**Kick-off: three-jaw pneumatic parallel gripper**

Plants that run their own robot loading cells want a small gripper that picks up round parts and centres them. Their maintenance crews also repair it. They want to change worn seals on the bench with ordinary hand tools, and to refit the fingers they already own.

**Duty**
- Hold a 0.5 kg part by friction, gripped from outside or from inside.
- Each jaw grips with 42 N at 0.5 MPa, measured 20 mm in front of the body.
- Stroke is 6 mm on diameter, at up to 120 cycles a minute.
- A part's centre repeats within 0.05 mm.
- Filtered air at 0.2 to 0.6 MPa, double acting, from a valve on the robot.
- Dry indoor work, -10 to 60 °C.

**Room and mass**
- Jaws open and fittings aside, it stays inside a 60 mm circle and 42 mm of height.
- No more than 160 g, since the robots are small.

**What it must fit**
- Tool plate: three M4 screws on a 34 mm circle, in line with the jaws; a 26 mm spigot 1.5 mm high; two 3 mm dowels on the same circle, at 157.5° and 337.5° from the first jaw.
- Some cells mount it from the front instead, with three M3 screws on a 35.5 mm circle, between the jaws.
- Fingers: two M3 screws 9 mm apart along the jaw's travel, with a 2 mm key across the middle.
- Hoses: M5 fittings.
- Position switches: crews stock one type for 5 mm square grooves and a 4 mm round type. Both must fit.

**Making it**
We expect 3,000 a year, as a middle-priced product. We are a machining shop. Our mills have three axes and an indexing head, and there is no money for casting dies. One fitter assembles each gripper by hand.

The designer's answer:

**What the fingers ask of the cylinder**

The part weighs 4.9 N. Three jaws at 42 N hold 3 × 42 × 0.15 = 19 N at a friction of 0.15, so the robot can still accelerate hard. The harder demand is 42 N at 20 mm in front of the body, because that lever tips each jaw in its guide and costs friction.

The jaws must move together, or the part isn't centred. Three small radial cylinders would each give force but nothing would tie them to one centre. One central piston with three bell cranks ties them, but adds pivots that wear and that a crew must replace. I choose one piston that pushes and pulls a wedge cam, with sloping hooks that drive all three jaws in both directions.

The wedge angle and the bore go together. With a 25 mm bore and an 8 mm rod, the closing side has 491 - 50 = 441 mm², or 220 N at 0.5 MPa. That is 73 N per jaw. At 40° from the axis and a friction of 0.1, the wedge turns it into 73.4 / tan 45.7° = 72 N. Seals take perhaps 5 %, and the guide about 13 N, so some 55 N should reach the finger.

- A 20 mm bore gives 132 N, and 43 N per jaw after the wedge alone. Seals and guide then take it below 42 N.
- A 30 mm bore has a radius of 15 mm. The M4 threads on the 34 mm circle start at 17 - 2 = 15 mm, so it would break into them.
- A 50° wedge gives 73 / tan 55.7° = 50 N before seals and guide, which is too little. A 30° wedge gives force I don't need and asks for 5.4 mm of piston travel.

At 40° the piston travels 3.7 mm and each jaw 3.7 × tan 40° = 3.1 mm. About 0.06 mm of that goes in play at the hooks.

**Stacking it into the height**

From the rear face forward come the spigot's room, a circlip, the cap, the piston, a partition, the cam, and a cover plate flush with the front at 34 mm. The rod needs a long guide and a seal, so the partition carries a boss that reaches back into the cylinder. A flat-faced piston would have to stop short of it. I hollow the piston so that it nests over the boss, which saves 3.7 mm. The boss is also the opening stop. The closing stop is the cam's shoulder on the partition.

The body is 42 mm across. That leaves 2 mm outside the M4 threads and 1.4 mm between them and the circlip groove.

**One body for cylinder, guides and switches**

A separate cylinder and jaw housing would be easier to machine, but would add a joint and a seal, and would put the centring across that joint. I make one body in aluminium 6063-T6, hard anodised, with the piston running directly in the bore.

Both switch types need grooves along the whole length. Milling them means four more cuts with undercut lips on every body. An extruded bar brings them in for one simple die, and 3,000 bodies use little more than 100 m of it. After sawing, the body is turned and milled from both faces. One pair of grooves is square and the other round. A magnet ring on the piston works the switches through the aluminium wall.

The piston seal stands 25.6 mm across before it enters the bore, and it has to pass the rear airway. I open the cylinder to 25.7 mm until past that hole, then lead down to 25 mm on a 20° ramp, so the seal never drags over the edge of the drilling.

**Jaws and hooks**

Crews change fingers often, so the threads should be in steel. The jaws are C45, milled from flat bar, hardened and ground where they slide. Each has a T-shaped foot 11.4 mm wide in a 12 mm slot, and a 6.42 mm neck in a 6.5 mm opening. The neck steers and the foot takes the tipping. Play is 0.08 mm as machined and about 0.045 mm once both sides are coated. With the jaws open, that lets an unloaded finger tip by up to 0.045 × 29 / 7.3 = 0.18 mm at 20 mm out. Grip load takes it up the same way each time.

The cam is 42CrMo4, heat treated as bar so that the hooks can be cut to final size on the indexing head with no later distortion. It is nickel plated for the hooks and the seal track. At 0.6 MPa each jaw takes up to 98 N along the axis, or 98 / sin 40° = 153 N square to the hooks. The smallest contact comes when a part is gripped from inside with the jaws almost fully open: 153 / (2 × 1.3 × 2.3) = 26 MPa, which greased steel carries. The cam has three arms, because the cover plate's screws need the metal between the jaws.

**Piston, bolt and cap**

The piston is turned aluminium 6061-T6 with a guide land on each side of its seal. It seats on the cam's shank and is clamped by an M4 bolt in hardened 420 stainless. At 1.4 N m the bolt pulls about 1.4 / (0.2 × 0.004) = 1,750 N, far above the 264 N of closing air. Its 3 mm neck then carries 1,750 / 7.1 = 250 MPa. An O-ring round its head stops leakage between the chambers.

The cap is held by a standard 26 mm circlip. Screws would need a flange where the mounting threads already are. Air pushes on the cap with 319 N, spread over some 45 mm² of groove wall: 7 MPa.

So that it can be drawn out again, the cap has a blind M3 thread in the middle of its rear face, for a finger's screw. Its 3.2 mm thickness allows a drilling of 2.3 mm, whose point leaves a floor of about 0.45 mm, and a thread 1.5 mm deep, of which 1.2 mm is full. If the O-ring holds the cap with 50 N, the thread carries 50 / (π × 3 × 1.2 / 2) = 9 MPa. Air at 0.6 MPa bends the middle of the cap with some 12 MPa, and beside the hole with perhaps three times that, which 6061-T6 carries.

Screws, circlip, magnet and seals are bought. There are no wires inside. The two M5 ports sit on the side away from the switch grooves, so hoses and switch leads don't cross.

**Getting the jaws onto the hooks**

The fitter folds the rod seal into its groove and slides the jaws in from outside, leaving each 4.8 mm out from closed. The cam then comes down from the front, and its hooks catch the jaws and draw them in. They catch only from 3.6 to 5.6 mm out, so I bevel the hooks' toes and ramp the grooves, and the fitter pulls at each jaw to check it. Cover plate, piston, bolt, cap and circlip follow, the cap with its thread to the rear.

For a new piston seal the crew needs circlip pliers, a 3 mm key, two M3 screws from a finger and fresh thread lock. The hoses come off first, so that no air is trapped behind the cap. A little air in the rear port would lift the cap out, but too much would shoot it at the fitter. One of the screws, turned into the cap by hand, draws it out instead. Once its bolt is out, the piston would offer nothing to pull by either, so it has two M3 threads in its rear face for the same screws. The jaws and cover stay in place. The rod seal means taking the cam out too.

**Check against the brief**

- Payload 0.5 kg: met by calculation at 0.5 MPa, 19 N of hold against 4.9 N. At 0.2 MPa only about 19 × 0.2 / 0.5 = 7.6 N is left, so the plants must be asked how hard their robots accelerate.
- Grip 42 N per jaw: about 55 N estimated, both ways; to be tested, since it rests on the friction.
- Stroke 6 mm: about 6.08 mm at nominal sizes after hook play. That margin is 0.05 mm of piston travel, and tolerances on the stops can use it up. The piston's hollow must be made deeper before the stroke is tested.
- 120 cycles a minute: a stroke takes 0.07 s at 50 mm/s, out of 0.5 s per cycle. Life at that rate is to be tested.
- Centre within 0.05 mm: to be tested. A part that drags sideways may hold the cam an estimated 0.015 to 0.04 mm off the axis; what this and the jaws' play come to at the part has still to be worked out.
- 0.2 to 0.6 MPa: 88 N of closing force remains at 0.2 MPa; free movement there is to be tested.
- -10 to 60 °C: the tightest fit, the steel shank in its aluminium boss, loses 0.003 mm at -10 °C out of at least 0.01 mm. Met for the fits. Nitrile seals suit the range.
- Room: met, 53 mm of the 60 across the open jaws' feet and 36.5 mm of the 42 in height.
- Mass: met, about 140 g against 160 g; the check valve sits on the robot's arm.
- Tool plate: met, with three M4 on 34 mm in line with the jaws, a 26 mm recess 1.8 mm deep for the 1.5 mm spigot, and a 3 mm dowel hole and slot at 157.5° and 337.5°.
- Front screws, fingers and fittings: met, with 3.4 mm holes on 35.5 mm between the jaws, two M3 9 mm apart astride a 2 mm slot, and M5 ports.
- Switches: to be tested in their grooves.
- Seal change with hand tools: met for the seals of piston, bolt and cap, since screws draw out the cap and the piston. The rod seal also takes a cross-head screwdriver, and a crew has yet to try folding it in.
- Price: not costed; machining, coatings and bought parts have to be priced at 3,000 a year.

The grip goes when the air goes, and a falling part can hurt someone. Each gripper therefore comes with a double pilot-operated check valve with a hand vent, which goes into the hoses on the robot's arm near the gripper; how long it holds a part is to be tested. Before the hoses come off, the crew takes the part out of the fingers and opens the vent.

Some weak spots remain. The jaw slots are greased but unsealed, which suits dry work only. The stops are metal on metal, so flow controls outside must hold the speed down. Beside one front mounting hole, two fins between the counterbore and the square grooves hang on walls of 0.6 mm. They should stand a knock from outside, but a screwdriver could prise them off. This stays open: they must be milled away, or the counterbore made shallower.

The model that follows shows the gripper without the check valve. I won't release it until the valve has held a part with the air cut off.

design.py (build123d, millimetres) builds the pieces and their assembly, and ends with product, the parts list, where each made piece names the folder of its shop programs. Its other words: bodies: what moves as one, the first standing still; joins: how the copies of a body hold; joints: a tree, each at 0 in the pose drawn; flexible: thin and springy; stops: copies that meet at the end of a range; loops: pins that close a linkage; cables: drawn only; order: each copy with the way it comes from, and how far; show: about six seconds of the product at work; stands: false if it is held, hung or bolted down; mounted: what a wall, door or bench holds; along: threaded on before the wire is fixed; yearly: how many are made in a year; spec: the ratings, loads, sizes and flows of such a product; aside: pushed off its place meanwhile; drives: what moves each axis; tools: tool points with their payload; tolerances: datums, sizes and fits that matter, by piece.

FILE: design.py
"""Three-jaw pneumatic parallel gripper: 25 mm bore, double acting, 6 mm stroke on diameter, drawn closed."""

import math

from build123d import *


# Threads: major diameter, pitch (ISO 261 coarse)
M2, M3, M4, M5 = (2, 0.4), (3, 0.5), (4, 0.7), (5, 0.8)
DRILL_POINT = 140
COUNTERSINK = 0.3  # at the mouths of holes
EDGE = 0.3  # lead-in chamfers
BREAK = 0.2  # edges that a hand meets
LEAD_ANGLE = 30  # of ramps, to the way that a piece enters
LEAD_SLOPE = math.tan(math.radians(LEAD_ANGLE))
PLAY = 0.05  # round the cap and the bolt's head
GUIDE_PLAY, HOOK_PLAY = 0.08, 0.08  # of jaws in their slots and hooks in their grooves; the coats leave 0.045 and 0.05
SHANK_PLAY, PISTON_PLAY = 0.05, 0.07  # these two fits centre the cam; the coats leave 0.01 and 0.02

# Motion
JAWS = 3
JAW_ANGLES = [k * 360 / JAWS for k in range(JAWS)]
BETWEEN_JAWS = [a + 180 / JAWS for a in JAW_ANGLES]
WEDGE_ANGLE = 40  # from the axis
PISTON_STROKE = 3.7  # 3 mm at each jaw once the hooks' play is taken up
WEDGE_SIN, WEDGE_COS = math.sin(math.radians(WEDGE_ANGLE)), math.cos(math.radians(WEDGE_ANGLE))
JAW_STROKE = PISTON_STROKE * WEDGE_SIN / WEDGE_COS

# Body, outside
BODY_D, BODY_H = 42, 34
RIM_CHAMFER, REAR_CHAMFER = 2, 0.4
GROOVE_SPREAD = 20.5  # switch grooves to each side of a mounting hole
SQUARE_GROOVES = [BETWEEN_JAWS[2] + side * GROOVE_SPREAD for side in (-1, 1)]
ROUND_GROOVES = [BETWEEN_JAWS[0] + side * GROOVE_SPREAD for side in (-1, 1)]
GROOVE_FLOOR_R, GROOVE_CORNER = 16.4, 0.4
GROOVE_MOUTH_W, LIP_FROM_R, LIP_TO_R = 4.6, 19.3, 19.9
SQUARE_GROOVE_W = 5.2  # the near pair: a 5 mm square-groove switch slides in from the end, under the lips
ROUND_GROOVE_D, ROUND_GROOVE_R, ROUND_NECK_W = 4.2, 17.8, 3.2  # the far pair: C-slots for 4 mm round switches, behind a stepped mouth
MOUNT_PCD, MOUNT_HOLE_D = 35.5, 3.4  # ISO 273 clearance for M3
COUNTERBORE_W, COUNTERBORE_DEPTH = 6, 7.5  # for ISO 4762 M3 heads
REAR_PCD, REAR_THREAD_DEPTH, REAR_DRILL_DEPTH = 34, 6, 8  # three M4 for the tool plate
PIN_D, PIN_DEPTH, PIN_ANGLE, PIN_SLOT_L = 3, 3, 157.5, 4  # hole and slot for ISO 2338 dowels
PORTS = {"open": (206, 7.3), "close": (158, 21)}  # M5 x 0.8 air ports by angle and height
SPOT_FACE_D, SPOT_FACE_DEPTH = 8.5, 0.8
PORT_THREAD_DEPTH, PORT_DRILL_DEPTH, AIRWAY_D = 4.5, 5.8, 1

# Body, cylinder
BORE_D, ROD_D = 25, 8
CAP_SEAT_D, CAP_STEP_Z = 26, 6.2  # the seat's mouth is the 26 H9 centring recess
RING_LEAD = 0.6  # length of the ramp at each edge that an O-ring passes
RING_LEAD_R = RING_LEAD * LEAD_SLOPE
ENTRY_D, ENTRY_ANGLE = 25.7, 20  # wider than the mounted piston seal until past the rear airway, then a ramp to the bore
CAP_STEP = (CAP_SEAT_D - ENTRY_D) / 2  # the bevelled shoulder that stops the cap
ENTRY_END_Z = PORTS["open"][1] + AIRWAY_D / 2
BORE_START_Z = ENTRY_END_Z + (ENTRY_D - BORE_D) / 2 / math.tan(math.radians(ENTRY_ANGLE))
RING_GROOVE_D, RING_GROOVE_Z, RING_GROOVE_W = 27.2, 1.8, 1.3  # DIN 472
RING_GROOVE_END = RING_GROOVE_Z + RING_GROOVE_W
BOSS_D, BOSS_Z = 13.4, 17
WELL_D, BORE_FLOOR_Z, PARTITION_Z = 24.8, 21.8, 23.4
ROD_GROOVE_D, ROD_GROOVE_Z, ROD_GROOVE_W = 11, 18, 2.4

# Body, jaw face
SLOT_FLOOR_Z, SLOT_ROOF_Z, SLOT_W, NECK_W = 25.2, 30, 12, 6.5
FLOOR_RELIEF, LIP_CHAMFER = 0.3, 0.3  # a channel under the middle of each jaw, and the lower edges of the neck
NECK_FLARE_R = 20.1  # from here outward the neck opens, to lead the jaw in
CHAMBER_D, CHAMBER_W, CHAMBER_CORNER = 20, 10.8, 2.2  # three-armed room for the cam
RECESS_D = 22.8
SCREW_PCD = 18
SCREW_THREAD_DEPTH, SCREW_DRILL_DEPTH = 3.7, 4.5

# Centre plate and its small-head M2 x 4 screws
PLATE_D, PLATE_T = 22.5, 1
PLATE_Z = BODY_H - PLATE_T
NOTCH_R, NOTCH_W, PLATE_CORNER = 5.5, 7, 0.3
PLATE_HOLE_D, PLATE_SINK_D = 2.4, 3.7
SCREW_HEAD_D = 3.5
SCREW_HEAD_H, SCREW_L = 0.8, 4
SCREW_Z = BODY_H - (PLATE_SINK_D - M2[0]) / 2 + SCREW_HEAD_H
CROSS_L, CROSS_W, CROSS_DEPTH = 2.2, 0.5, 1.1  # a cross recess with straight wings

# Jaw
JAW_TOP_Z, PAD_INNER_R, PAD_OUTER_R = 36.5, 6.4, 22.8
PAD_MIDDLE_R = (PAD_INNER_R + PAD_OUTER_R) / 2
FOOT_W, JAW_CHAMFER = 11.4, 0.4
RELIEF_W, RELIEF_DEPTH = 0.8, 0.1  # grinding relief at 45 degrees, past the corner of neck and foot
FINGER_PITCH = 9  # two M3 for the finger
FINGER_THREAD_DEPTH, FINGER_DRILL_DEPTH = 6, 7
KEY_W, KEY_DEPTH, KEY_PLAY = 2, 2, 0.022  # the slot that locates the finger is broached so much over, to be 2 H9 once coated
KEY_SLOT_W = KEY_W + KEY_PLAY
NOSE_R, NOSE_TOP_Z, WEB_W = 2.5, 32.6, 3.5
RAMP_L = 1.2  # lead-ins at the tip of the foot and at the mouth of each groove
JAW_W, JAW_BOTTOM_Z, FOOT_TOP_Z = NECK_W - GUIDE_PLAY, SLOT_FLOOR_Z, SLOT_ROOF_Z - GUIDE_PLAY

# Wedge: its parallel faces by their distance from the centre of the cam's shoulder
WEDGE_FLOOR, HOOK_INNER, HOOK_OUTER = 3.7, 6.2, 8.9
WEDGE_GAP = 0.3  # at the faces that carry nothing

# Wedge cam
CAM_D, CAM_ARM_W, CAM_H, CAM_CORNER, CAM_THROAT = 19, 10, 5.4, 1.8, 2.6
TOE_LEAD, TOE_FLARE_AT = 0.8, 4.5  # the hooks' toes are bevelled outside, and part from so far down the slope to find the jaw's web
SHANK_D = ROD_D - SHANK_PLAY
SHANK_L, SHANK_LEAD = 11.5, 0.5
UNDERCUT_D, UNDERCUT_W = 7.4, 1
SHANK_THREAD_DEPTH, SHANK_DRILL_DEPTH = 7.5, 8.7
SHANK_END_Z = PARTITION_Z - SHANK_L

# Piston, from its rear face
PISTON_Z, PISTON_L, LAND_D = 6.8, 10.2, 24.4
GUIDE_D = BORE_D - PISTON_PLAY  # a guide land on each side of the seal
SEAL_GROOVE_D, SEAL_GROOVE_AT, SEAL_GROOVE_W = 19, 1.8, 2.4
MAGNET_GROOVE_D, MAGNET_GROOVE_AT, MAGNET_GROOVE_W = 16.6, 6.2, 3
HOLLOW_D, HEAD_SEAT_DEPTH, BOLT_HOLE_D = 14.2, 3.7, 4.3
HOLLOW_AT = BOSS_Z - PISTON_STROKE - PISTON_Z
SHANK_SEAT_D, SHANK_SEAT_AT = ROD_D + PLAY, SHANK_END_Z - PISTON_Z  # loose enough for the bore to centre the piston before it is clamped
PULL_PCD, PULL_THREAD_DEPTH, PULL_DRILL_DEPTH = 13.2, 3, 4  # two blind M3 in the rear face, by which a finger's screws draw it out

# Piston bolt, from the underside of its head
BOLT_HEAD_D, BOLT_L, BOLT_TIP = 7, 8, 0.5
BOLT_HEAD_H = HEAD_SEAT_DEPTH  # flush with the piston
BOLT_GROOVE_D, BOLT_GROOVE_AT, BOLT_GROOVE_W = 5.5, 1, 1.4
BOLT_NECK_D, BOLT_NECK_L = 3, 1.6  # thread relief
SOCKET_AF, SOCKET_DEPTH, SOCKET_DRILL_DEPTH = 3, 2, 2.3  # for an ISO 2936 key
BOLT_Z = PISTON_Z + HEAD_SEAT_DEPTH

# Rear cap
CAP_T = 3.2
CAP_GROOVE_D, CAP_GROOVE_W = 24.1, 1.6
CAP_THREAD_DEPTH, CAP_DRILL_DEPTH = 1.5, 2.3  # a blind M3 in the rear face, to draw it out; the drill's point leaves a floor of 0.45

# Bought rings and seals
RING_T, RING_LUG, RING_B, RING_HOLE, RING_GAP, RING_TURN = 1.2, 4.7, 2.8, 2, 5.3, 105  # DIN 472 26 x 1.2
CAP_Z = RING_GROOVE_Z + RING_T
CAP_ORING, BOLT_ORING = (24, 1.2), (5.5, 1)  # bore, cord
SEAL_LOBE_D, SEAL_SQUEEZE = 1.9, 0.15  # it stands 25.6 across in its groove
ROD_SEAL_H, LIP_SQUEEZE = 2, 0.2
MAGNET_T, MAGNET_SPLIT = 2.9, 0.5

FROM_BASE = (Align.CENTER, Align.CENTER, Align.MIN)
OUTWARD = (Align.MIN, Align.CENTER)


def polar(radius, angle, z=0):
    return radius * math.cos(math.radians(angle)), radius * math.sin(math.radians(angle)), z


def tap_drill(thread):
    return thread[0] - thread[1]


def point_length(d):
    return d / 2 / math.tan(math.radians(DRILL_POINT / 2))


def wedge_r(face, z):
    """Radius of a wedge face at height z, with the jaws closed."""
    return (face - (z - PARTITION_Z) * WEDGE_SIN) / WEDGE_COS


def wedge_band(inner, outer, z0, z1):
    """Corners (radius, height) of the strip between two wedge faces."""
    return [(wedge_r(inner, z0), z0), (wedge_r(outer, z0), z0), (wedge_r(outer, z1), z1), (wedge_r(inner, z1), z1)]


def ramp(z, slope):
    """Corners (radius, height) of what is cut from a jaw where its outer wedge face meets the level z; the ramp runs from the first to the last."""
    tip = wedge_r(HOOK_OUTER, z)
    run, fall, _ = polar(RAMP_L, slope)
    return [(tip + RAMP_L, z), (tip, z), (tip + RAMP_L - run, z - fall)]


def flared(width, start, flare, end):
    """Corners of a slot along X that opens between flare and end."""
    side = [(end, width / 2 + (end - flare) * LEAD_SLOPE), (flare, width / 2), (start, width / 2)]
    return [*side, *[(x, -y) for x, y in side[::-1]]]


def turned(*points):
    """A solid of revolution about Z from (radius, height) points."""
    with BuildPart() as solid:
        with BuildSketch(Plane.XZ) as half:
            with BuildLine():
                Polyline(*points, close=True)
            make_face()
        revolve(half.sketch, Axis.Z)
    return solid.part


def tapped_hole(thread, thread_depth, drill_depth, mouth=COUNTERSINK):
    """What countersink, drill and tap take out below z = 0."""
    major, core = thread[0] / 2, tap_drill(thread) / 2
    return turned((0, 0), (major + mouth, 0), (major, -mouth), (major, -thread_depth), (core, -thread_depth), (core, -drill_depth), (0, -drill_depth - point_length(2 * core)))


def three_arms(d, width, corner, throat):
    """A disc cut back to three arms that point along the jaws."""
    with BuildSketch() as arms:
        with PolarLocations(0, JAWS):
            Rectangle(d, width, align=OUTWARD)
        Circle(d / 2, mode=Mode.INTERSECT)
        fillet([v for v in arms.vertices() if math.hypot(v.X, v.Y) < 0.4 * d], throat)
        fillet([v for v in arms.vertices() if abs(math.hypot(v.X, v.Y) - d / 2) < 0.01 and abs(v.Y) > 0.01], corner)
    return arms.sketch


def body_section():
    """The extrusion: a round bar with two pairs of switch grooves."""
    with BuildSketch() as square_groove:
        side = [(GROOVE_FLOOR_R, SQUARE_GROOVE_W / 2), (LIP_FROM_R, SQUARE_GROOVE_W / 2), (LIP_TO_R, GROOVE_MOUTH_W / 2), (BODY_D, GROOVE_MOUTH_W / 2)]
        Polygon(*[(r, -t) for r, t in side], *side[::-1], align=None)
        fillet(square_groove.vertices().group_by(Axis.X)[0], GROOVE_CORNER)
    with BuildSketch() as round_groove:
        with Locations((ROUND_GROOVE_R, 0)):
            Circle(ROUND_GROOVE_D / 2)
            Rectangle(BODY_D / 2, ROUND_NECK_W, align=OUTWARD)
        with Locations((LIP_TO_R, 0)):
            Rectangle(BODY_D / 2, GROOVE_MOUTH_W, align=OUTWARD)
        fillet([v for v in round_groove.vertices() if ROUND_GROOVE_R < v.X < BODY_D / 2], GROOVE_CORNER / 2)
    with BuildSketch() as section:
        Circle(BODY_D / 2)
        for groove, angles in ((square_groove, SQUARE_GROOVES), (round_groove, ROUND_GROOVES)):
            for angle in angles:
                add(groove.sketch, rotation=angle, mode=Mode.SUBTRACT)
        fillet([v for v in section.vertices() if math.hypot(v.X, v.Y) > BODY_D / 2 - 0.01 and abs(v.Y) > 0.01], GROOVE_CORNER)
    return section.sketch


def make_body():
    outer, seat, bore, rod = BODY_D / 2, CAP_SEAT_D / 2, BORE_D / 2, ROD_D / 2
    section, chamber = body_section(), three_arms(CHAMBER_D, CHAMBER_W, CHAMBER_CORNER, CHAMBER_CORNER)
    chamfered = turned((0, 0), (outer - REAR_CHAMFER, 0), (outer + 1, REAR_CHAMFER + 1), (outer + 1, BODY_H - RIM_CHAMFER - 1), (outer - RIM_CHAMFER, BODY_H), (0, BODY_H))
    cylinder = turned(
        (0, 0), (seat + RING_LEAD_R, 0), (seat, RING_LEAD),
        (seat, RING_GROOVE_Z), (RING_GROOVE_D / 2, RING_GROOVE_Z), (RING_GROOVE_D / 2, RING_GROOVE_END), (seat + RING_LEAD_R, RING_GROOVE_END), (seat, RING_GROOVE_END + RING_LEAD),
        (seat, CAP_STEP_Z), (ENTRY_D / 2, CAP_STEP_Z + CAP_STEP), (ENTRY_D / 2, ENTRY_END_Z), (bore, BORE_START_Z), (bore, BOSS_Z - EDGE),
        (WELL_D / 2, BOSS_Z), (WELL_D / 2, BORE_FLOOR_Z), (BOSS_D / 2, BORE_FLOOR_Z), (BOSS_D / 2, BOSS_Z), (rod + EDGE, BOSS_Z), (rod, BOSS_Z + EDGE),
        (rod, ROD_GROOVE_Z), (ROD_GROOVE_D / 2, ROD_GROOVE_Z), (ROD_GROOVE_D / 2, ROD_GROOVE_Z + ROD_GROOVE_W), (rod, ROD_GROOVE_Z + ROD_GROOVE_W),
        (rod, PARTITION_Z - EDGE), (rod + EDGE, PARTITION_Z), (0, PARTITION_Z))
    recess = turned((0, PLATE_Z), (RECESS_D / 2, PLATE_Z), (RECESS_D / 2, BODY_H - BREAK), (RECESS_D / 2 + BREAK, BODY_H), (0, BODY_H))
    pin_hole = turned((0, 0), (PIN_D / 2 + COUNTERSINK, 0), (PIN_D / 2, COUNTERSINK), (PIN_D / 2, PIN_DEPTH), (0, PIN_DEPTH))
    rear_thread = tapped_hole(M4, REAR_THREAD_DEPTH, REAR_DRILL_DEPTH)
    screw_thread = tapped_hole(M2, SCREW_THREAD_DEPTH, SCREW_DRILL_DEPTH)
    port_thread = tapped_hole(M5, PORT_THREAD_DEPTH, PORT_DRILL_DEPTH, COUNTERSINK / 2)
    with BuildPart() as body:
        extrude(section, BODY_H)
        add(chamfered, mode=Mode.INTERSECT)
        add(cylinder, mode=Mode.SUBTRACT)
        # Plate recess and cam chamber
        add(recess, mode=Mode.SUBTRACT)
        with BuildSketch(Plane.XY.offset(PARTITION_Z)):
            add(chamber)
        extrude(amount=BODY_H, mode=Mode.SUBTRACT)
        # T-slots: a flared neck that runs on into the floor, and the room for the foot under chamfered lips
        with BuildSketch(Plane.XY.offset(SLOT_FLOOR_Z - FLOOR_RELIEF)):
            with PolarLocations(0, JAWS):
                Polygon(*flared(NECK_W, 0, NECK_FLARE_R, outer + 1), align=None)
        extrude(amount=BODY_H, mode=Mode.SUBTRACT)
        side = [(SLOT_W / 2, SLOT_FLOOR_Z), (SLOT_W / 2, SLOT_ROOF_Z), (NECK_W / 2 + LIP_CHAMFER, SLOT_ROOF_Z), (NECK_W / 2, SLOT_ROOF_Z + LIP_CHAMFER)]
        for angle in JAW_ANGLES:
            with BuildSketch(Plane.YZ.rotated((0, 0, angle))):
                Polygon(*side, *[(-y, z) for y, z in side[::-1]], align=None)
            extrude(amount=BODY_D, mode=Mode.SUBTRACT)
        # Through holes with open counterbores, and the plate's threads
        for depth, taper in ((COUNTERBORE_DEPTH, 0), (BREAK, -45)):
            with BuildSketch(Plane.XY.offset(BODY_H - depth)):
                with PolarLocations(MOUNT_PCD / 2, JAWS, BETWEEN_JAWS[0]):
                    Circle(COUNTERBORE_W / 2)
                    Rectangle(COUNTERBORE_W, COUNTERBORE_W, align=OUTWARD)
            extrude(amount=depth, taper=taper, mode=Mode.SUBTRACT)
        with Locations(Plane.XY.reverse()):
            with PolarLocations(MOUNT_PCD / 2, JAWS, BETWEEN_JAWS[0]):
                CounterSinkHole(MOUNT_HOLE_D / 2, MOUNT_HOLE_D / 2 + COUNTERSINK, BODY_H, 90)
        with Locations(*[polar(MOUNT_PCD / 2, a, BODY_H - COUNTERBORE_DEPTH) for a in BETWEEN_JAWS]):
            CounterSinkHole(MOUNT_HOLE_D / 2, MOUNT_HOLE_D / 2 + BREAK, MOUNT_HOLE_D, 90)
        with Locations(*[polar(SCREW_PCD / 2, a, PLATE_Z) for a in BETWEEN_JAWS]):
            add(screw_thread, mode=Mode.SUBTRACT)
        # Rear face: threads, dowel hole and dowel slot
        with Locations(*[polar(REAR_PCD / 2, a) for a in JAW_ANGLES]):
            add(rear_thread, rotation=(180, 0, 0), mode=Mode.SUBTRACT)
        with Locations(polar(REAR_PCD / 2, PIN_ANGLE)):
            add(pin_hole, mode=Mode.SUBTRACT)
        for z, depth, taper in ((0, PIN_DEPTH, 0), (COUNTERSINK, -COUNTERSINK, -45)):
            with BuildSketch(Plane.XY.offset(z)):
                with Locations(polar(REAR_PCD / 2, PIN_ANGLE + 180)):
                    SlotOverall(PIN_SLOT_L, PIN_D, rotation=PIN_ANGLE)
            extrude(amount=depth, taper=taper, mode=Mode.SUBTRACT)
        # Air ports
        for angle, z in PORTS.values():
            with Locations(Plane(polar(outer - SPOT_FACE_DEPTH, angle, z), z_dir=polar(1, angle))):
                Cylinder(SPOT_FACE_D / 2, 2 * SPOT_FACE_DEPTH, align=FROM_BASE, mode=Mode.SUBTRACT)
                add(port_thread, mode=Mode.SUBTRACT)
                Hole(AIRWAY_D / 2, outer - bore)
    return body.part


def make_jaw():
    """X runs outward from the gripper's axis and Z from its rear face, with the jaw closed."""
    neck, foot, c = JAW_W / 2, FOOT_W / 2, JAW_CHAMFER
    half = [(foot - c, JAW_BOTTOM_Z), (foot, JAW_BOTTOM_Z + c), (foot, FOOT_TOP_Z - c), (foot - c, FOOT_TOP_Z), (neck, FOOT_TOP_Z), (neck, JAW_TOP_Z - c), (neck - c, JAW_TOP_Z)]
    finger_thread = tapped_hole(M3, FINGER_THREAD_DEPTH, FINGER_DRILL_DEPTH, JAW_CHAMFER)
    with BuildPart() as jaw:
        # T section with its grinding reliefs
        with BuildSketch(Plane.YZ.offset(NOSE_R)):
            Polygon(*half, *[(-y, z) for y, z in half[::-1]], align=None)
            for side in (-1, 1):
                with Locations(Location((side * neck, FOOT_TOP_Z), 90 - side * 45)):
                    with Locations((-RELIEF_DEPTH, 0)):
                        Rectangle(RELIEF_W, RELIEF_W, align=OUTWARD, mode=Mode.SUBTRACT)
        extrude(amount=PAD_OUTER_R - NOSE_R)
        # Step under the centre plate, finger slot, and the nose's bevel
        with BuildSketch(Plane.XZ):
            with Locations((PAD_INNER_R, NOSE_TOP_Z)):
                Rectangle(PAD_INNER_R, JAW_TOP_Z - NOSE_TOP_Z, align=(Align.MAX, Align.MIN))
            with Locations((PAD_MIDDLE_R, JAW_TOP_Z)):
                Rectangle(KEY_SLOT_W, 2 * KEY_DEPTH)
            Polygon(*wedge_band(0, WEDGE_FLOOR + WEDGE_GAP, JAW_BOTTOM_Z, NOSE_TOP_Z), align=None)
        extrude(amount=foot, both=True, mode=Mode.SUBTRACT)
        chamfer([e for e in jaw.edges().filter_by(Axis.Y).group_by(Axis.Z)[-1] if abs(e.center().X - PAD_MIDDLE_R) > KEY_W], BREAK)
        # Each flank: the foot is cut back, and a sloping groove takes the cam's hook; a ramp leads each of them in
        for side in (-1, 1):
            for inner, flank, lead_in in ((0, neck, ramp(FOOT_TOP_Z, LEAD_ANGLE)), (HOOK_INNER, WEB_W / 2, ramp(NOSE_TOP_Z, 90 - LEAD_ANGLE))):
                with BuildSketch(Plane.XZ.offset(side * flank)):
                    Polygon(*wedge_band(inner, HOOK_OUTER, JAW_BOTTOM_Z, NOSE_TOP_Z), align=None)
                    Polygon(*lead_in, align=None)
                extrude(amount=side * foot, mode=Mode.SUBTRACT)
        with Locations(*[(PAD_MIDDLE_R + side * FINGER_PITCH / 2, 0, JAW_TOP_Z) for side in (-1, 1)]):
            add(finger_thread, mode=Mode.SUBTRACT)
    return jaw.part


def make_cam():
    """Z runs from the gripper's rear face, with the jaws closed."""
    shank, top = SHANK_D / 2, PARTITION_Z + CAM_H
    head = three_arms(CAM_D, CAM_ARM_W, CAM_CORNER, CAM_THROAT)
    rod = turned((0, SHANK_END_Z), (shank - SHANK_LEAD / 2, SHANK_END_Z), (shank, SHANK_END_Z + SHANK_LEAD), (shank, PARTITION_Z - UNDERCUT_W), (UNDERCUT_D / 2, PARTITION_Z - UNDERCUT_W), (UNDERCUT_D / 2, PARTITION_Z), (0, PARTITION_Z))
    toe = CAM_D / 2 - TOE_LEAD * LEAD_SLOPE
    bevelled = turned((0, PARTITION_Z), (toe, PARTITION_Z), (toe + CAM_H * LEAD_SLOPE, top), (0, top))
    bolt_thread = tapped_hole(M4, SHANK_THREAD_DEPTH, SHANK_DRILL_DEPTH)
    with BuildPart() as cam:
        with BuildSketch(Plane.XY.offset(PARTITION_Z)):
            add(head)
        extrude(amount=CAM_H)
        add(bevelled, mode=Mode.INTERSECT)
        add(rod)
        with Locations((0, 0, SHANK_END_Z)):
            add(bolt_thread, rotation=(180, 0, 0), mode=Mode.SUBTRACT)
        # Each arm: a sloping face, and a sloping T-slot with a flared neck that leaves two hooks
        for angle in JAW_ANGLES:
            for inner, outer, width in ((HOOK_OUTER - HOOK_PLAY / 2, CAM_D, CAM_D), (WEDGE_FLOOR, HOOK_INNER + HOOK_PLAY / 2, NECK_W + WEDGE_GAP)):
                with BuildSketch(Plane.XZ.rotated((0, 0, angle))):
                    Polygon(*wedge_band(inner, outer, PARTITION_Z, top), align=None)
                extrude(amount=width / 2, both=True, mode=Mode.SUBTRACT)
            slope = Plane((0, 0, PARTITION_Z), x_dir=polar(WEDGE_SIN, angle, -WEDGE_COS), z_dir=polar(WEDGE_COS, angle, WEDGE_SIN))
            with BuildSketch(slope.offset(HOOK_INNER)):
                Polygon(*flared(WEB_W + WEDGE_GAP, -CAM_H, TOE_FLARE_AT, CAM_D / 2), align=None)
            extrude(amount=HOOK_OUTER - HOOK_INNER, mode=Mode.SUBTRACT)
    return cam.part


def make_piston():
    land, guide, head, seat = LAND_D / 2, GUIDE_D / 2, BOLT_HEAD_D / 2, SHANK_SEAT_D / 2
    seal_end, magnet_end = SEAL_GROOVE_AT + SEAL_GROOVE_W, MAGNET_GROOVE_AT + MAGNET_GROOVE_W
    pull_thread = tapped_hole(M3, PULL_THREAD_DEPTH, PULL_DRILL_DEPTH)
    with BuildPart() as piston:
        with BuildSketch(Plane.XZ):
            with BuildLine():
                Polyline(
                    (head + RING_LEAD_R, 0), (guide - EDGE, 0), (guide, EDGE), (guide, SEAL_GROOVE_AT - BREAK), (guide - BREAK, SEAL_GROOVE_AT),
                    (SEAL_GROOVE_D / 2, SEAL_GROOVE_AT), (SEAL_GROOVE_D / 2, seal_end), (guide - BREAK, seal_end), (guide, seal_end + BREAK), (guide, MAGNET_GROOVE_AT - EDGE), (land, MAGNET_GROOVE_AT),
                    (MAGNET_GROOVE_D / 2, MAGNET_GROOVE_AT), (MAGNET_GROOVE_D / 2, magnet_end), (land, magnet_end), (land, PISTON_L - EDGE), (land - EDGE, PISTON_L),
                    (HOLLOW_D / 2 + EDGE, PISTON_L), (HOLLOW_D / 2, PISTON_L - EDGE), (HOLLOW_D / 2, HOLLOW_AT), (seat + EDGE, HOLLOW_AT), (seat, HOLLOW_AT - EDGE), (seat, SHANK_SEAT_AT),
                    (BOLT_HOLE_D / 2, SHANK_SEAT_AT), (BOLT_HOLE_D / 2, HEAD_SEAT_DEPTH), (head, HEAD_SEAT_DEPTH), (head, RING_LEAD), close=True)
            make_face()
        revolve(axis=Axis.Z)
        with Locations(*[(side * PULL_PCD / 2, 0, 0) for side in (-1, 1)]):
            add(pull_thread, rotation=(180, 0, 0), mode=Mode.SUBTRACT)
    return piston.part


def make_piston_bolt():
    head, groove_end, tip = BOLT_HEAD_D / 2 - PLAY, BOLT_GROOVE_AT + BOLT_GROOVE_W, BOLT_TIP
    socket_floor = BOLT_HEAD_H - SOCKET_DRILL_DEPTH
    with BuildPart() as bolt:
        with BuildSketch(Plane.XZ):
            with BuildLine():
                Polyline(
                    (0, -BOLT_L), (M4[0] / 2 - tip, -BOLT_L), (M4[0] / 2, tip - BOLT_L), (M4[0] / 2, -BOLT_NECK_L), (BOLT_NECK_D / 2, -BOLT_NECK_L), (BOLT_NECK_D / 2, 0),
                    (head - EDGE, 0), (head, EDGE), (head, BOLT_GROOVE_AT), (BOLT_GROOVE_D / 2, BOLT_GROOVE_AT), (BOLT_GROOVE_D / 2, groove_end), (head, groove_end),
                    (head, BOLT_HEAD_H - EDGE), (head - EDGE, BOLT_HEAD_H), (SOCKET_AF / 2, BOLT_HEAD_H), (SOCKET_AF / 2, socket_floor), (0, socket_floor - point_length(SOCKET_AF)), close=True)
            make_face()
        revolve(axis=Axis.Z)
        with BuildSketch(Plane.XY.offset(BOLT_HEAD_H)):
            RegularPolygon(SOCKET_AF / 2, 6, major_radius=False)
        extrude(amount=-SOCKET_DEPTH, mode=Mode.SUBTRACT)
    return bolt.part


def make_cap():
    rim, land = CAP_SEAT_D / 2 - PLAY, (CAP_T - CAP_GROOVE_W) / 2
    pull_thread = tapped_hole(M3, CAP_THREAD_DEPTH, CAP_DRILL_DEPTH)
    with BuildPart() as cap:
        with BuildSketch(Plane.XZ):
            with BuildLine():
                Polyline(
                    (0, 0), (rim - CAP_STEP, 0), (rim, CAP_STEP), (rim, land), (CAP_GROOVE_D / 2, land),
                    (CAP_GROOVE_D / 2, CAP_T - land), (rim, CAP_T - land), (rim, CAP_T - CAP_STEP), (rim - CAP_STEP, CAP_T), (0, CAP_T), close=True)
            make_face()
        revolve(axis=Axis.Z)
        add(pull_thread, rotation=(180, 0, 0), mode=Mode.SUBTRACT)
    return cap.part


def plate_outline():
    with BuildSketch() as outline:
        Circle(PLATE_D / 2)
        with PolarLocations(NOTCH_R, JAWS):
            Rectangle(PLATE_D, NOTCH_W, align=OUTWARD, mode=Mode.SUBTRACT)
        fillet(outline.vertices(), PLATE_CORNER)
    return outline.sketch


def make_centre_plate():
    outline = plate_outline()
    with BuildPart() as plate:
        extrude(outline, PLATE_T)
        with Locations(*[polar(SCREW_PCD / 2, a, PLATE_T) for a in BETWEEN_JAWS]):
            CounterSinkHole(PLATE_HOLE_D / 2, PLATE_SINK_D / 2, PLATE_T, 90)
    return plate.part


def make_plate_screw():
    head, shank = SCREW_HEAD_D / 2, M2[0] / 2
    blank = turned((0, 0), (head, 0), (head, head - shank - SCREW_HEAD_H), (shank, -SCREW_HEAD_H), (shank, M2[1] / 2 - SCREW_L), (shank - M2[1] / 2, -SCREW_L), (0, -SCREW_L))
    with BuildPart() as screw:
        add(blank)
        for plane in (Plane.XZ, Plane.YZ):
            with BuildSketch(plane):
                Polygon((-CROSS_L / 2, 0), (-CROSS_W / 2, -CROSS_DEPTH), (CROSS_W / 2, -CROSS_DEPTH), (CROSS_L / 2, 0), align=None)
            extrude(amount=CROSS_W / 2, both=True, mode=Mode.SUBTRACT)
        with Locations((0, 0, -CROSS_DEPTH)):
            Cone(CROSS_W / 3, CROSS_L / 4, CROSS_DEPTH, align=FROM_BASE, mode=Mode.SUBTRACT)
    return screw.part


def make_retaining_ring():
    outer = RING_GROOVE_D / 2
    reach = outer - RING_LUG + RING_HOLE
    turn = math.degrees(math.asin((RING_GAP / 2 + RING_HOLE) / reach))
    lugs = [side * turn - 90 for side in (-1, 1)]
    with BuildPart() as ring:
        with BuildSketch() as flat:
            Circle(outer + RING_B)
            with Locations((0, -0.2 * RING_B)):
                Circle(outer - 0.8 * RING_B, mode=Mode.SUBTRACT)  # the ring thins toward its lugs
            Polygon((0, 0), *[polar(2 * outer, angle)[:2] for angle in lugs], align=None, mode=Mode.SUBTRACT)
            with Locations(*[Location(polar(outer, angle), angle) for angle in lugs]):
                SlotOverall(2 * RING_LUG, 2 * RING_HOLE)
            Circle(outer, mode=Mode.INTERSECT)
            with Locations(*[polar(reach, angle) for angle in lugs]):
                Circle(RING_HOLE / 2, mode=Mode.SUBTRACT)
        extrude(amount=RING_T)
    return ring.part


def make_o_ring(bore, cord):
    with BuildPart() as ring:
        Torus((bore + cord) / 2, cord / 2)
    return ring.part


def make_piston_seal():
    """Two lobes side by side, drawn free: they press on the groove's root and on the bore."""
    lobe = SEAL_LOBE_D / 2
    with BuildPart() as seal:
        with BuildSketch(Plane.XZ):
            with Locations((SEAL_GROOVE_D / 2 - SEAL_SQUEEZE + lobe, 0), (BORE_D / 2 + SEAL_SQUEEZE - lobe, 0)):
                Circle(lobe)
        revolve(axis=Axis.Z)
    return seal.part


def make_rod_seal():
    """A U-cup with its heel on z = 0 and its lips, drawn free, toward +Z."""
    r, w, h = ROD_D / 2, (ROD_GROOVE_D - ROD_D) / 2, ROD_SEAL_H
    with BuildPart() as seal:
        with BuildSketch(Plane.XZ):
            with BuildLine():
                Polyline((r + 0.05 * w, 0), (r + 0.95 * w, 0), (r + w, 0.4 * h), (r + w + LIP_SQUEEZE, 0.85 * h), (r + 0.9 * w, h), (r + 0.75 * w, h), (r + 0.5 * w, 0.5 * h),
                         (r + 0.25 * w, h), (r + 0.1 * w, h), (r - LIP_SQUEEZE, 0.85 * h), (r, 0.4 * h), close=True)
            make_face()
        revolve(axis=Axis.Z)
    return seal.part


def make_magnet_ring():
    with BuildPart() as magnet:
        with BuildSketch():
            Circle(LAND_D / 2)
            Circle(MAGNET_GROOVE_D / 2, mode=Mode.SUBTRACT)
            Rectangle(LAND_D, MAGNET_SPLIT, align=OUTWARD, mode=Mode.SUBTRACT)
        extrude(amount=MAGNET_T)
    return magnet.part

if __name__ == "__main__":
    jaw, plate_screw = make_jaw(), make_plate_screw()
    assembly = Compound(children=[
        Location() * make_body(),  # Body-1
        *[Rot(0, 0, angle) * jaw for angle in JAW_ANGLES],  # Jaw
        Location() * make_cam(),  # Wedge cam-1
        Pos(0, 0, PISTON_Z) * make_piston(),  # Piston-1
        Pos(0, 0, BOLT_Z) * Rot(180, 0, 0) * make_piston_bolt(),  # Piston bolt-1
        Pos(0, 0, CAP_Z) * make_cap(),  # Rear cap-1
        Pos(0, 0, PLATE_Z) * make_centre_plate(),  # Centre plate-1
        *[Pos(polar(SCREW_PCD / 2, angle, SCREW_Z)) * Rot(0, 0, angle) * plate_screw for angle in BETWEEN_JAWS],  # Plate screw
        Pos(0, 0, RING_GROOVE_Z) * Rot(0, 0, RING_TURN) * make_retaining_ring(),  # Retaining ring-1
        Pos(0, 0, PISTON_Z + MAGNET_GROOVE_AT) * Rot(0, 0, BETWEEN_JAWS[1]) * make_magnet_ring(),  # Magnet ring-1
        Pos(0, 0, PISTON_Z + SEAL_GROOVE_AT + SEAL_GROOVE_W / 2) * make_piston_seal(),  # Piston seal-1
        Pos(0, 0, ROD_GROOVE_Z + ROD_GROOVE_W) * Rot(180, 0, 0) * make_rod_seal(),  # Rod seal-1
        Pos(0, 0, CAP_Z + CAP_T / 2) * make_o_ring(*CAP_ORING),  # Cap O-ring-1
        Pos(0, 0, BOLT_Z - BOLT_GROOVE_AT - BOLT_GROOVE_W / 2) * make_o_ring(*BOLT_ORING),  # Bolt O-ring-1
    ])

UP, DOWN = [0, 0, 1], [0, 0, -1]
JAW_NAMES = {f"jaw {k + 1}": angle for k, angle in enumerate(JAW_ANGLES)}
JAW_COPIES = {f"Jaw-{k + 1}": angle for k, angle in enumerate(JAW_ANGLES)}
HOOK_Z = (SLOT_FLOOR_Z + PARTITION_Z + CAM_H) / 2
HOOK_CATCH = 0.8  # so far inside the hooks' toes a jaw's nose stands for the cam to come down on it
HOOK_ENTRY = wedge_r(HOOK_INNER, PARTITION_Z) - HOOK_CATCH - NOSE_R  # 4.8 out from closed; the hooks catch from 3.6 to 5.6
RATED_MPA, MOST_MPA = 0.5, 0.6
GRIP_NEWTONS, GRIP_REACH = 42, 20  # of each jaw on an outside diameter at the rated pressure, so far above the jaw face
ROD_SIDE_AREA = math.pi / 4 * (BORE_D ** 2 - ROD_D ** 2)


def placed(within, *points):
    return [{"at": list(point), "place": within} for point in points]


def beside(radius, across, z, angle):
    """A point so far to the side of a jaw's line."""
    return list(Vector(radius, across, z).rotate(Axis.Z, angle))


def guide_faces(neck_w, roof_z, angle=0):
    """A point on the sole, on the shoulder and on each flank of a jaw or its T-slot."""
    flanks = [beside(PAD_MIDDLE_R, side * neck_w / 2, (roof_z + BODY_H) / 2, angle) for side in (-1, 1)]
    return [*[beside(PAD_MIDDLE_R, (neck_w + FOOT_W) / 4, z, angle) for z in (SLOT_FLOOR_Z, roof_z)], *flanks]


def hook_faces(thinner, angle=0):
    """A point on both working faces of each hook of a pair, or of their grooves."""
    return [beside(wedge_r(face, HOOK_Z), side * (WEB_W + NECK_W) / 4, HOOK_Z, angle) for face in (HOOK_INNER + thinner, HOOK_OUTER - thinner) for side in (-1, 1)]


product = {
    "name": "Three-jaw pneumatic parallel gripper, 25 mm bore",
    "yearly": 3000,
    "stands": False, "mounted": ["Body-1"],  # bolted to a robot's tool plate by the rear threads or the through holes
    "pieces": {
        "Body": {"folder": "body", "material": "aluminium 6063-T6", "finish": "satin anodised aluminium"},  # hard anodised, bores and T-slots too; threads, dowel seats and centring recess stay bare
        "Jaw": {"folder": "jaw", "material": "steel C45", "finish": "#9d9188 steel"},
        "Wedge cam": {"folder": "wedge_cam", "material": "alloy steel 42CrMo4", "finish": "nickel",  # heat treated as bar, so that the hooks are cut to size; hard electroless nickel on hooks and seal track
                      "threads": [{"male": False, "d": M4[0], "pitch": M4[1], "from": [0, 0, SHANK_END_Z], "to": [0, 0, SHANK_END_Z + SHANK_THREAD_DEPTH]}]},
        "Piston": {"folder": "piston", "material": "aluminium 6061-T6", "finish": "anodised aluminium"},
        "Piston bolt": {"folder": "piston_bolt", "material": "stainless steel 420", "finish": "stainless steel",
                        "threads": [{"male": True, "d": M4[0], "pitch": M4[1], "from": [0, 0, -BOLT_NECK_L], "to": [0, 0, -BOLT_L]}]},
        "Rear cap": {"folder": "rear_cap", "material": "aluminium 6061-T6", "finish": "anodised aluminium"},
        "Centre plate": {"folder": "centre_plate", "material": "stainless steel 304", "finish": "#a09a92 stainless steel"},
        "Plate screw": {"bought": "countersunk cross-recess screw M2 x 4, small head 3.5 x 0.8, thread lock", "material": "stainless steel 304", "finish": "stainless steel", "grams": 0.1,
                        "threads": [{"male": True, "d": M2[0], "pitch": M2[1], "from": [0, 0, -SCREW_HEAD_H], "to": [0, 0, -SCREW_L]}]},
        "Retaining ring": {"bought": "bore circlip DIN 472 26 x 1.2, groove 27.2 x 1.3", "material": "spring steel", "finish": "nickel", "grams": 1.6, "flexible": True},
        "Magnet ring": {"bought": "split rubber-bonded ferrite magnet ring 24.4 x 16.6 x 2.9, magnetised along", "material": "rubber NBR", "finish": "#3a302c rubber", "grams": 2.5},  # ferrite powder bound in nitrile
        "Piston seal": {"bought": "two-lobed pneumatic piston seal 25 x 19 x 1.9, NBR", "material": "rubber NBR", "finish": "black rubber", "grams": 0.5},
        "Rod seal": {"bought": "pneumatic rod lip seal 8 x 11 x 2, NBR u-cup", "material": "rubber NBR", "finish": "black rubber", "grams": 0.1},
        "Cap O-ring": {"bought": "ORING 24x1.2", "material": "rubber NBR"},
        "Bolt O-ring": {"bought": "ORING 5.5x1", "material": "rubber NBR"},
    },
    "bodies": {
        "body": ["Body-1"],
        "piston": ["Piston-1", "Wedge cam-1", "Piston bolt-1", "Magnet ring-1", "Piston seal-1", "Bolt O-ring-1"],
        **{name: [copy] for name, copy in zip(JAW_NAMES, JAW_COPIES)},
    },
    "joins": [["Retaining ring-1", "Body-1", "snap"]],  # 27.9 across when free, it springs into its groove and presses on the floor
    "joints": [
        {"name": "piston", "type": "slide", "on": "body", "moves": "piston", "at": [0, 0, BOSS_Z], "axis": UP, "range": [0, PISTON_STROKE]},
        *[{"name": name, "type": "slide", "on": "body", "moves": name, "at": polar(PAD_MIDDLE_R, angle, HOOK_Z), "axis": polar(1, angle), "range": [0, JAW_STROKE]} for name, angle in JAW_NAMES.items()],
    ],
    "loops": [{"between": [name, "piston"], "type": "slot", "at": polar(wedge_r((HOOK_INNER + HOOK_OUTER) / 2, HOOK_Z), angle, HOOK_Z), "axis": polar(1, angle + 90), "along": polar(-WEDGE_SIN, angle, WEDGE_COS)}
              for name, angle in JAW_NAMES.items()],
    "stops": [{"joint": "piston", "at": 0, "between": ["Wedge cam-1", "Body-1"]}, {"joint": "piston", "at": PISTON_STROKE, "between": ["Piston-1", "Body-1"]}],
    # These are the closing forces; it opens with a ninth more, on the whole bore, and flow controls outside set the speed
    "drives": [{"joint": "piston", "by": ["Body-1", "Piston-1"], "rated": round(RATED_MPA * ROD_SIDE_AREA), "peak": round(MOST_MPA * ROD_SIDE_AREA), "speed": 50}],
    "tools": [{"on": "Jaw-1", "at": [PAD_INNER_R, 0, JAW_TOP_Z], "payload_kg": 0.5}],
    # Supply: filtered air at 0.2 to 0.6 MPa from an outside 5/2 valve, through the double check valve that comes with the gripper; the rear port opens the jaws, the front port closes them.
    # There are no electrics inside: the piston's magnet is read by optional 24 V switches in either pair of grooves.
    "cables": [],
    "order": [
        {"put": ["Body-1"]},
        {"put": ["Rod seal-1"], "from": DOWN, "travel": 25},  # greased like all seals and slides, folded to pass the bore, and let spring into its groove
        *[{"put": [copy], "from": polar(1, angle), "travel": 25} for copy, angle in JAW_COPIES.items()],
        # The jaws are left HOOK_ENTRY out, where they rest in their slots; the toes enter their grooves, and the hooks draw them shut as the cam goes down
        {"put": ["Wedge cam-1"], "from": UP, "travel": 30, "aside": {copy: polar(HOOK_ENTRY, angle) for copy, angle in JAW_COPIES.items()}},
        {"put": ["Centre plate-1"], "from": UP, "travel": 10},
        {"put": ["Plate screw-1", "Plate screw-2", "Plate screw-3"], "from": UP, "travel": 10},  # 0.2 N m, thread lock
        # The magnet is opened at its split and wound into its groove; the piston seal and both O-rings are stretched over their lands
        {"group": "piston", "steps": [{"put": ["Piston-1"]}, {"put": ["Magnet ring-1"], "from": UP, "travel": 10}, {"put": ["Piston seal-1"], "from": DOWN, "travel": 10}]},
        {"put": ["@piston"], "from": DOWN, "travel": 25},
        {"group": "bolt", "steps": [{"put": ["Piston bolt-1"]}, {"put": ["Bolt O-ring-1"], "from": DOWN, "travel": 6}]},
        {"put": ["@bolt"], "from": DOWN, "travel": 25},  # 1.4 N m, thread lock
        {"group": "cap", "steps": [{"put": ["Rear cap-1"]}, {"put": ["Cap O-ring-1"], "from": UP, "travel": 6}]},
        {"put": ["@cap"], "from": DOWN, "travel": 12},  # thread to the rear; it has 0.2 of end play, and the air holds it against the ring
        {"put": ["Retaining ring-1"], "from": DOWN, "travel": 8},  # closed with pliers on its way in
    ],
    "show": [{"move": {"piston": to}, "seconds": seconds} for seconds in (1.4, 0.9, 0.7) for to in (PISTON_STROKE, 0)],
    # Sizes hold before coating
    "tolerances": {
        "Body": {"general": "ISO 2768-mK", "datums": [polar(REAR_PCD / 2, PORTS["open"][0]), [CAP_SEAT_D / 2, 0, RING_GROOVE_Z / 2], polar((REAR_PCD + PIN_D) / 2, PIN_ANGLE, PIN_DEPTH / 2)],
                 "features": [{"at": [CAP_SEAT_D / 2, 0, RING_GROOVE_Z / 2], "size": "H9"}, {"at": [BORE_D / 2, 0, (BORE_START_Z + BOSS_Z) / 2], "size": "H8", "ra": 0.4},
                              *[{"at": [ROD_D / 2, 0, z], "size": "H6"} for z in (ROD_GROOVE_Z - EDGE, PARTITION_Z - 1)],
                              {"at": [ENTRY_D / 2, 0, ENTRY_END_Z - AIRWAY_D], "size": "H9"}, {"at": polar((REAR_PCD + PIN_D) / 2, PIN_ANGLE, PIN_DEPTH / 2), "size": "H9"},
                              {"at": [ROD_GROOVE_D / 2, 0, ROD_GROOVE_Z + ROD_GROOVE_W / 2], "size": "H9"}, {"at": [CAP_SEAT_D / 2, 0, CAP_Z + CAP_T / 2], "size": "H9", "ra": 0.8},
                              {"at": [RING_GROOVE_D / 2, 0, RING_GROOVE_Z + RING_T / 2], "size": "H12"},
                              *placed(0.05, [(CAP_SEAT_D + RING_GROOVE_D) / 4, 0, RING_GROOVE_Z], [(ROD_D + BOSS_D) / 4, 0, BOSS_Z], [BOSS_D / 2, 0, PARTITION_Z],
                                      polar((RECESS_D + CHAMBER_D) / 4, BETWEEN_JAWS[0], PLATE_Z)),
                              *placed(0.015, *[face for angle in JAW_ANGLES for face in guide_faces(NECK_W, SLOT_ROOF_Z, angle)])]},
        "Jaw": {"general": "ISO 2768-fH", "features": [*placed(0.005, [PAD_MIDDLE_R, -(JAW_W + FOOT_W) / 4, FOOT_TOP_Z], *guide_faces(JAW_W, FOOT_TOP_Z)), *placed(0.01, *hook_faces(0)),
                                                       *placed(0.006, *[[PAD_MIDDLE_R + side * KEY_SLOT_W / 2, 0, JAW_TOP_Z - KEY_DEPTH / 2] for side in (-1, 1)])]},
        "Wedge cam": {"general": "ISO 2768-fH", "features": [{"at": [SHANK_D / 2, 0, BOSS_Z], "size": "h5", "ra": 0.4}, *placed(0.05, [(M4[0] + SHANK_D) / 4, 0, SHANK_END_Z]),
                                                             *placed(0.012, *[face for angle in JAW_ANGLES for face in hook_faces(HOOK_PLAY / 2, angle)])]},
        "Piston": {"general": "ISO 2768-fH", "features": [*[{"at": [GUIDE_D / 2, 0, z], "size": "h7", "ra": 0.8} for z in (SEAL_GROOVE_AT / 2, MAGNET_GROOVE_AT - 1)], {"at": [SEAL_GROOVE_D / 2, 0, SEAL_GROOVE_AT + SEAL_GROOVE_W / 2], "size": "h9"},
                                                          {"at": [BOLT_HEAD_D / 2, 0, HEAD_SEAT_DEPTH / 2], "size": "H9"}, {"at": [SHANK_SEAT_D / 2, 0, (SHANK_SEAT_AT + HOLLOW_AT) / 2], "size": "H9"}]},
        "Piston bolt": {"general": "ISO 2768-fH", "features": [{"at": [BOLT_HEAD_D / 2 - PLAY, 0, BOLT_HEAD_H - 1], "size": "h10"}, {"at": [BOLT_GROOVE_D / 2, 0, BOLT_GROOVE_AT + BOLT_GROOVE_W / 2], "size": "h10"}]},
        "Rear cap": {"general": "ISO 2768-fH", "features": [{"at": [CAP_SEAT_D / 2 - PLAY, 0, (CAP_T - CAP_GROOVE_W) / 4], "size": "h9"}, {"at": [CAP_GROOVE_D / 2, 0, CAP_T / 2], "size": "h9"},
                                                            *placed(0.04, [CAP_GROOVE_D / 4, 0, CAP_T])]},
    },
    "spec": {
        "grams": 140,
        "celsius": [-10, 60],
        "mates": [["Body-1", "M5"], ["Body-1", "M4"], ["Body-1", f"PCD {REAR_PCD}"], ["Body-1", f"PCD {MOUNT_PCD}"], ["Jaw-1", "M3"]],
        "work": [{"drive": "piston", "by": "fluid", "out": name, "travel": round(JAW_STROKE), "newtons": GRIP_NEWTONS, "rated": round(RATED_MPA * ROD_SIDE_AREA)} for name in JAW_NAMES],
        "loads": [{"in": "Body-1", "bar": 10 * MOST_MPA}, *[{"on": copy, "newtons": GRIP_NEWTONS, "way": polar(1, angle), "at": polar(PAD_MIDDLE_R, angle, BODY_H + GRIP_REACH)} for copy, angle in JAW_COPIES.items()]],
        "flows": [{"of": "air", "bar": 10 * MOST_MPA, "bore": AIRWAY_D, "in": polar(BODY_D / 2 - 2, PORTS[port][0], PORTS[port][1]), "out": polar(radius, 0, z)}
                  for port, radius, z in (("open", ROD_D, (CAP_STEP_Z + PISTON_Z) / 2), ("close", (WELL_D + BOSS_D) / 4, BORE_FLOOR_Z - 1))],
    },
}
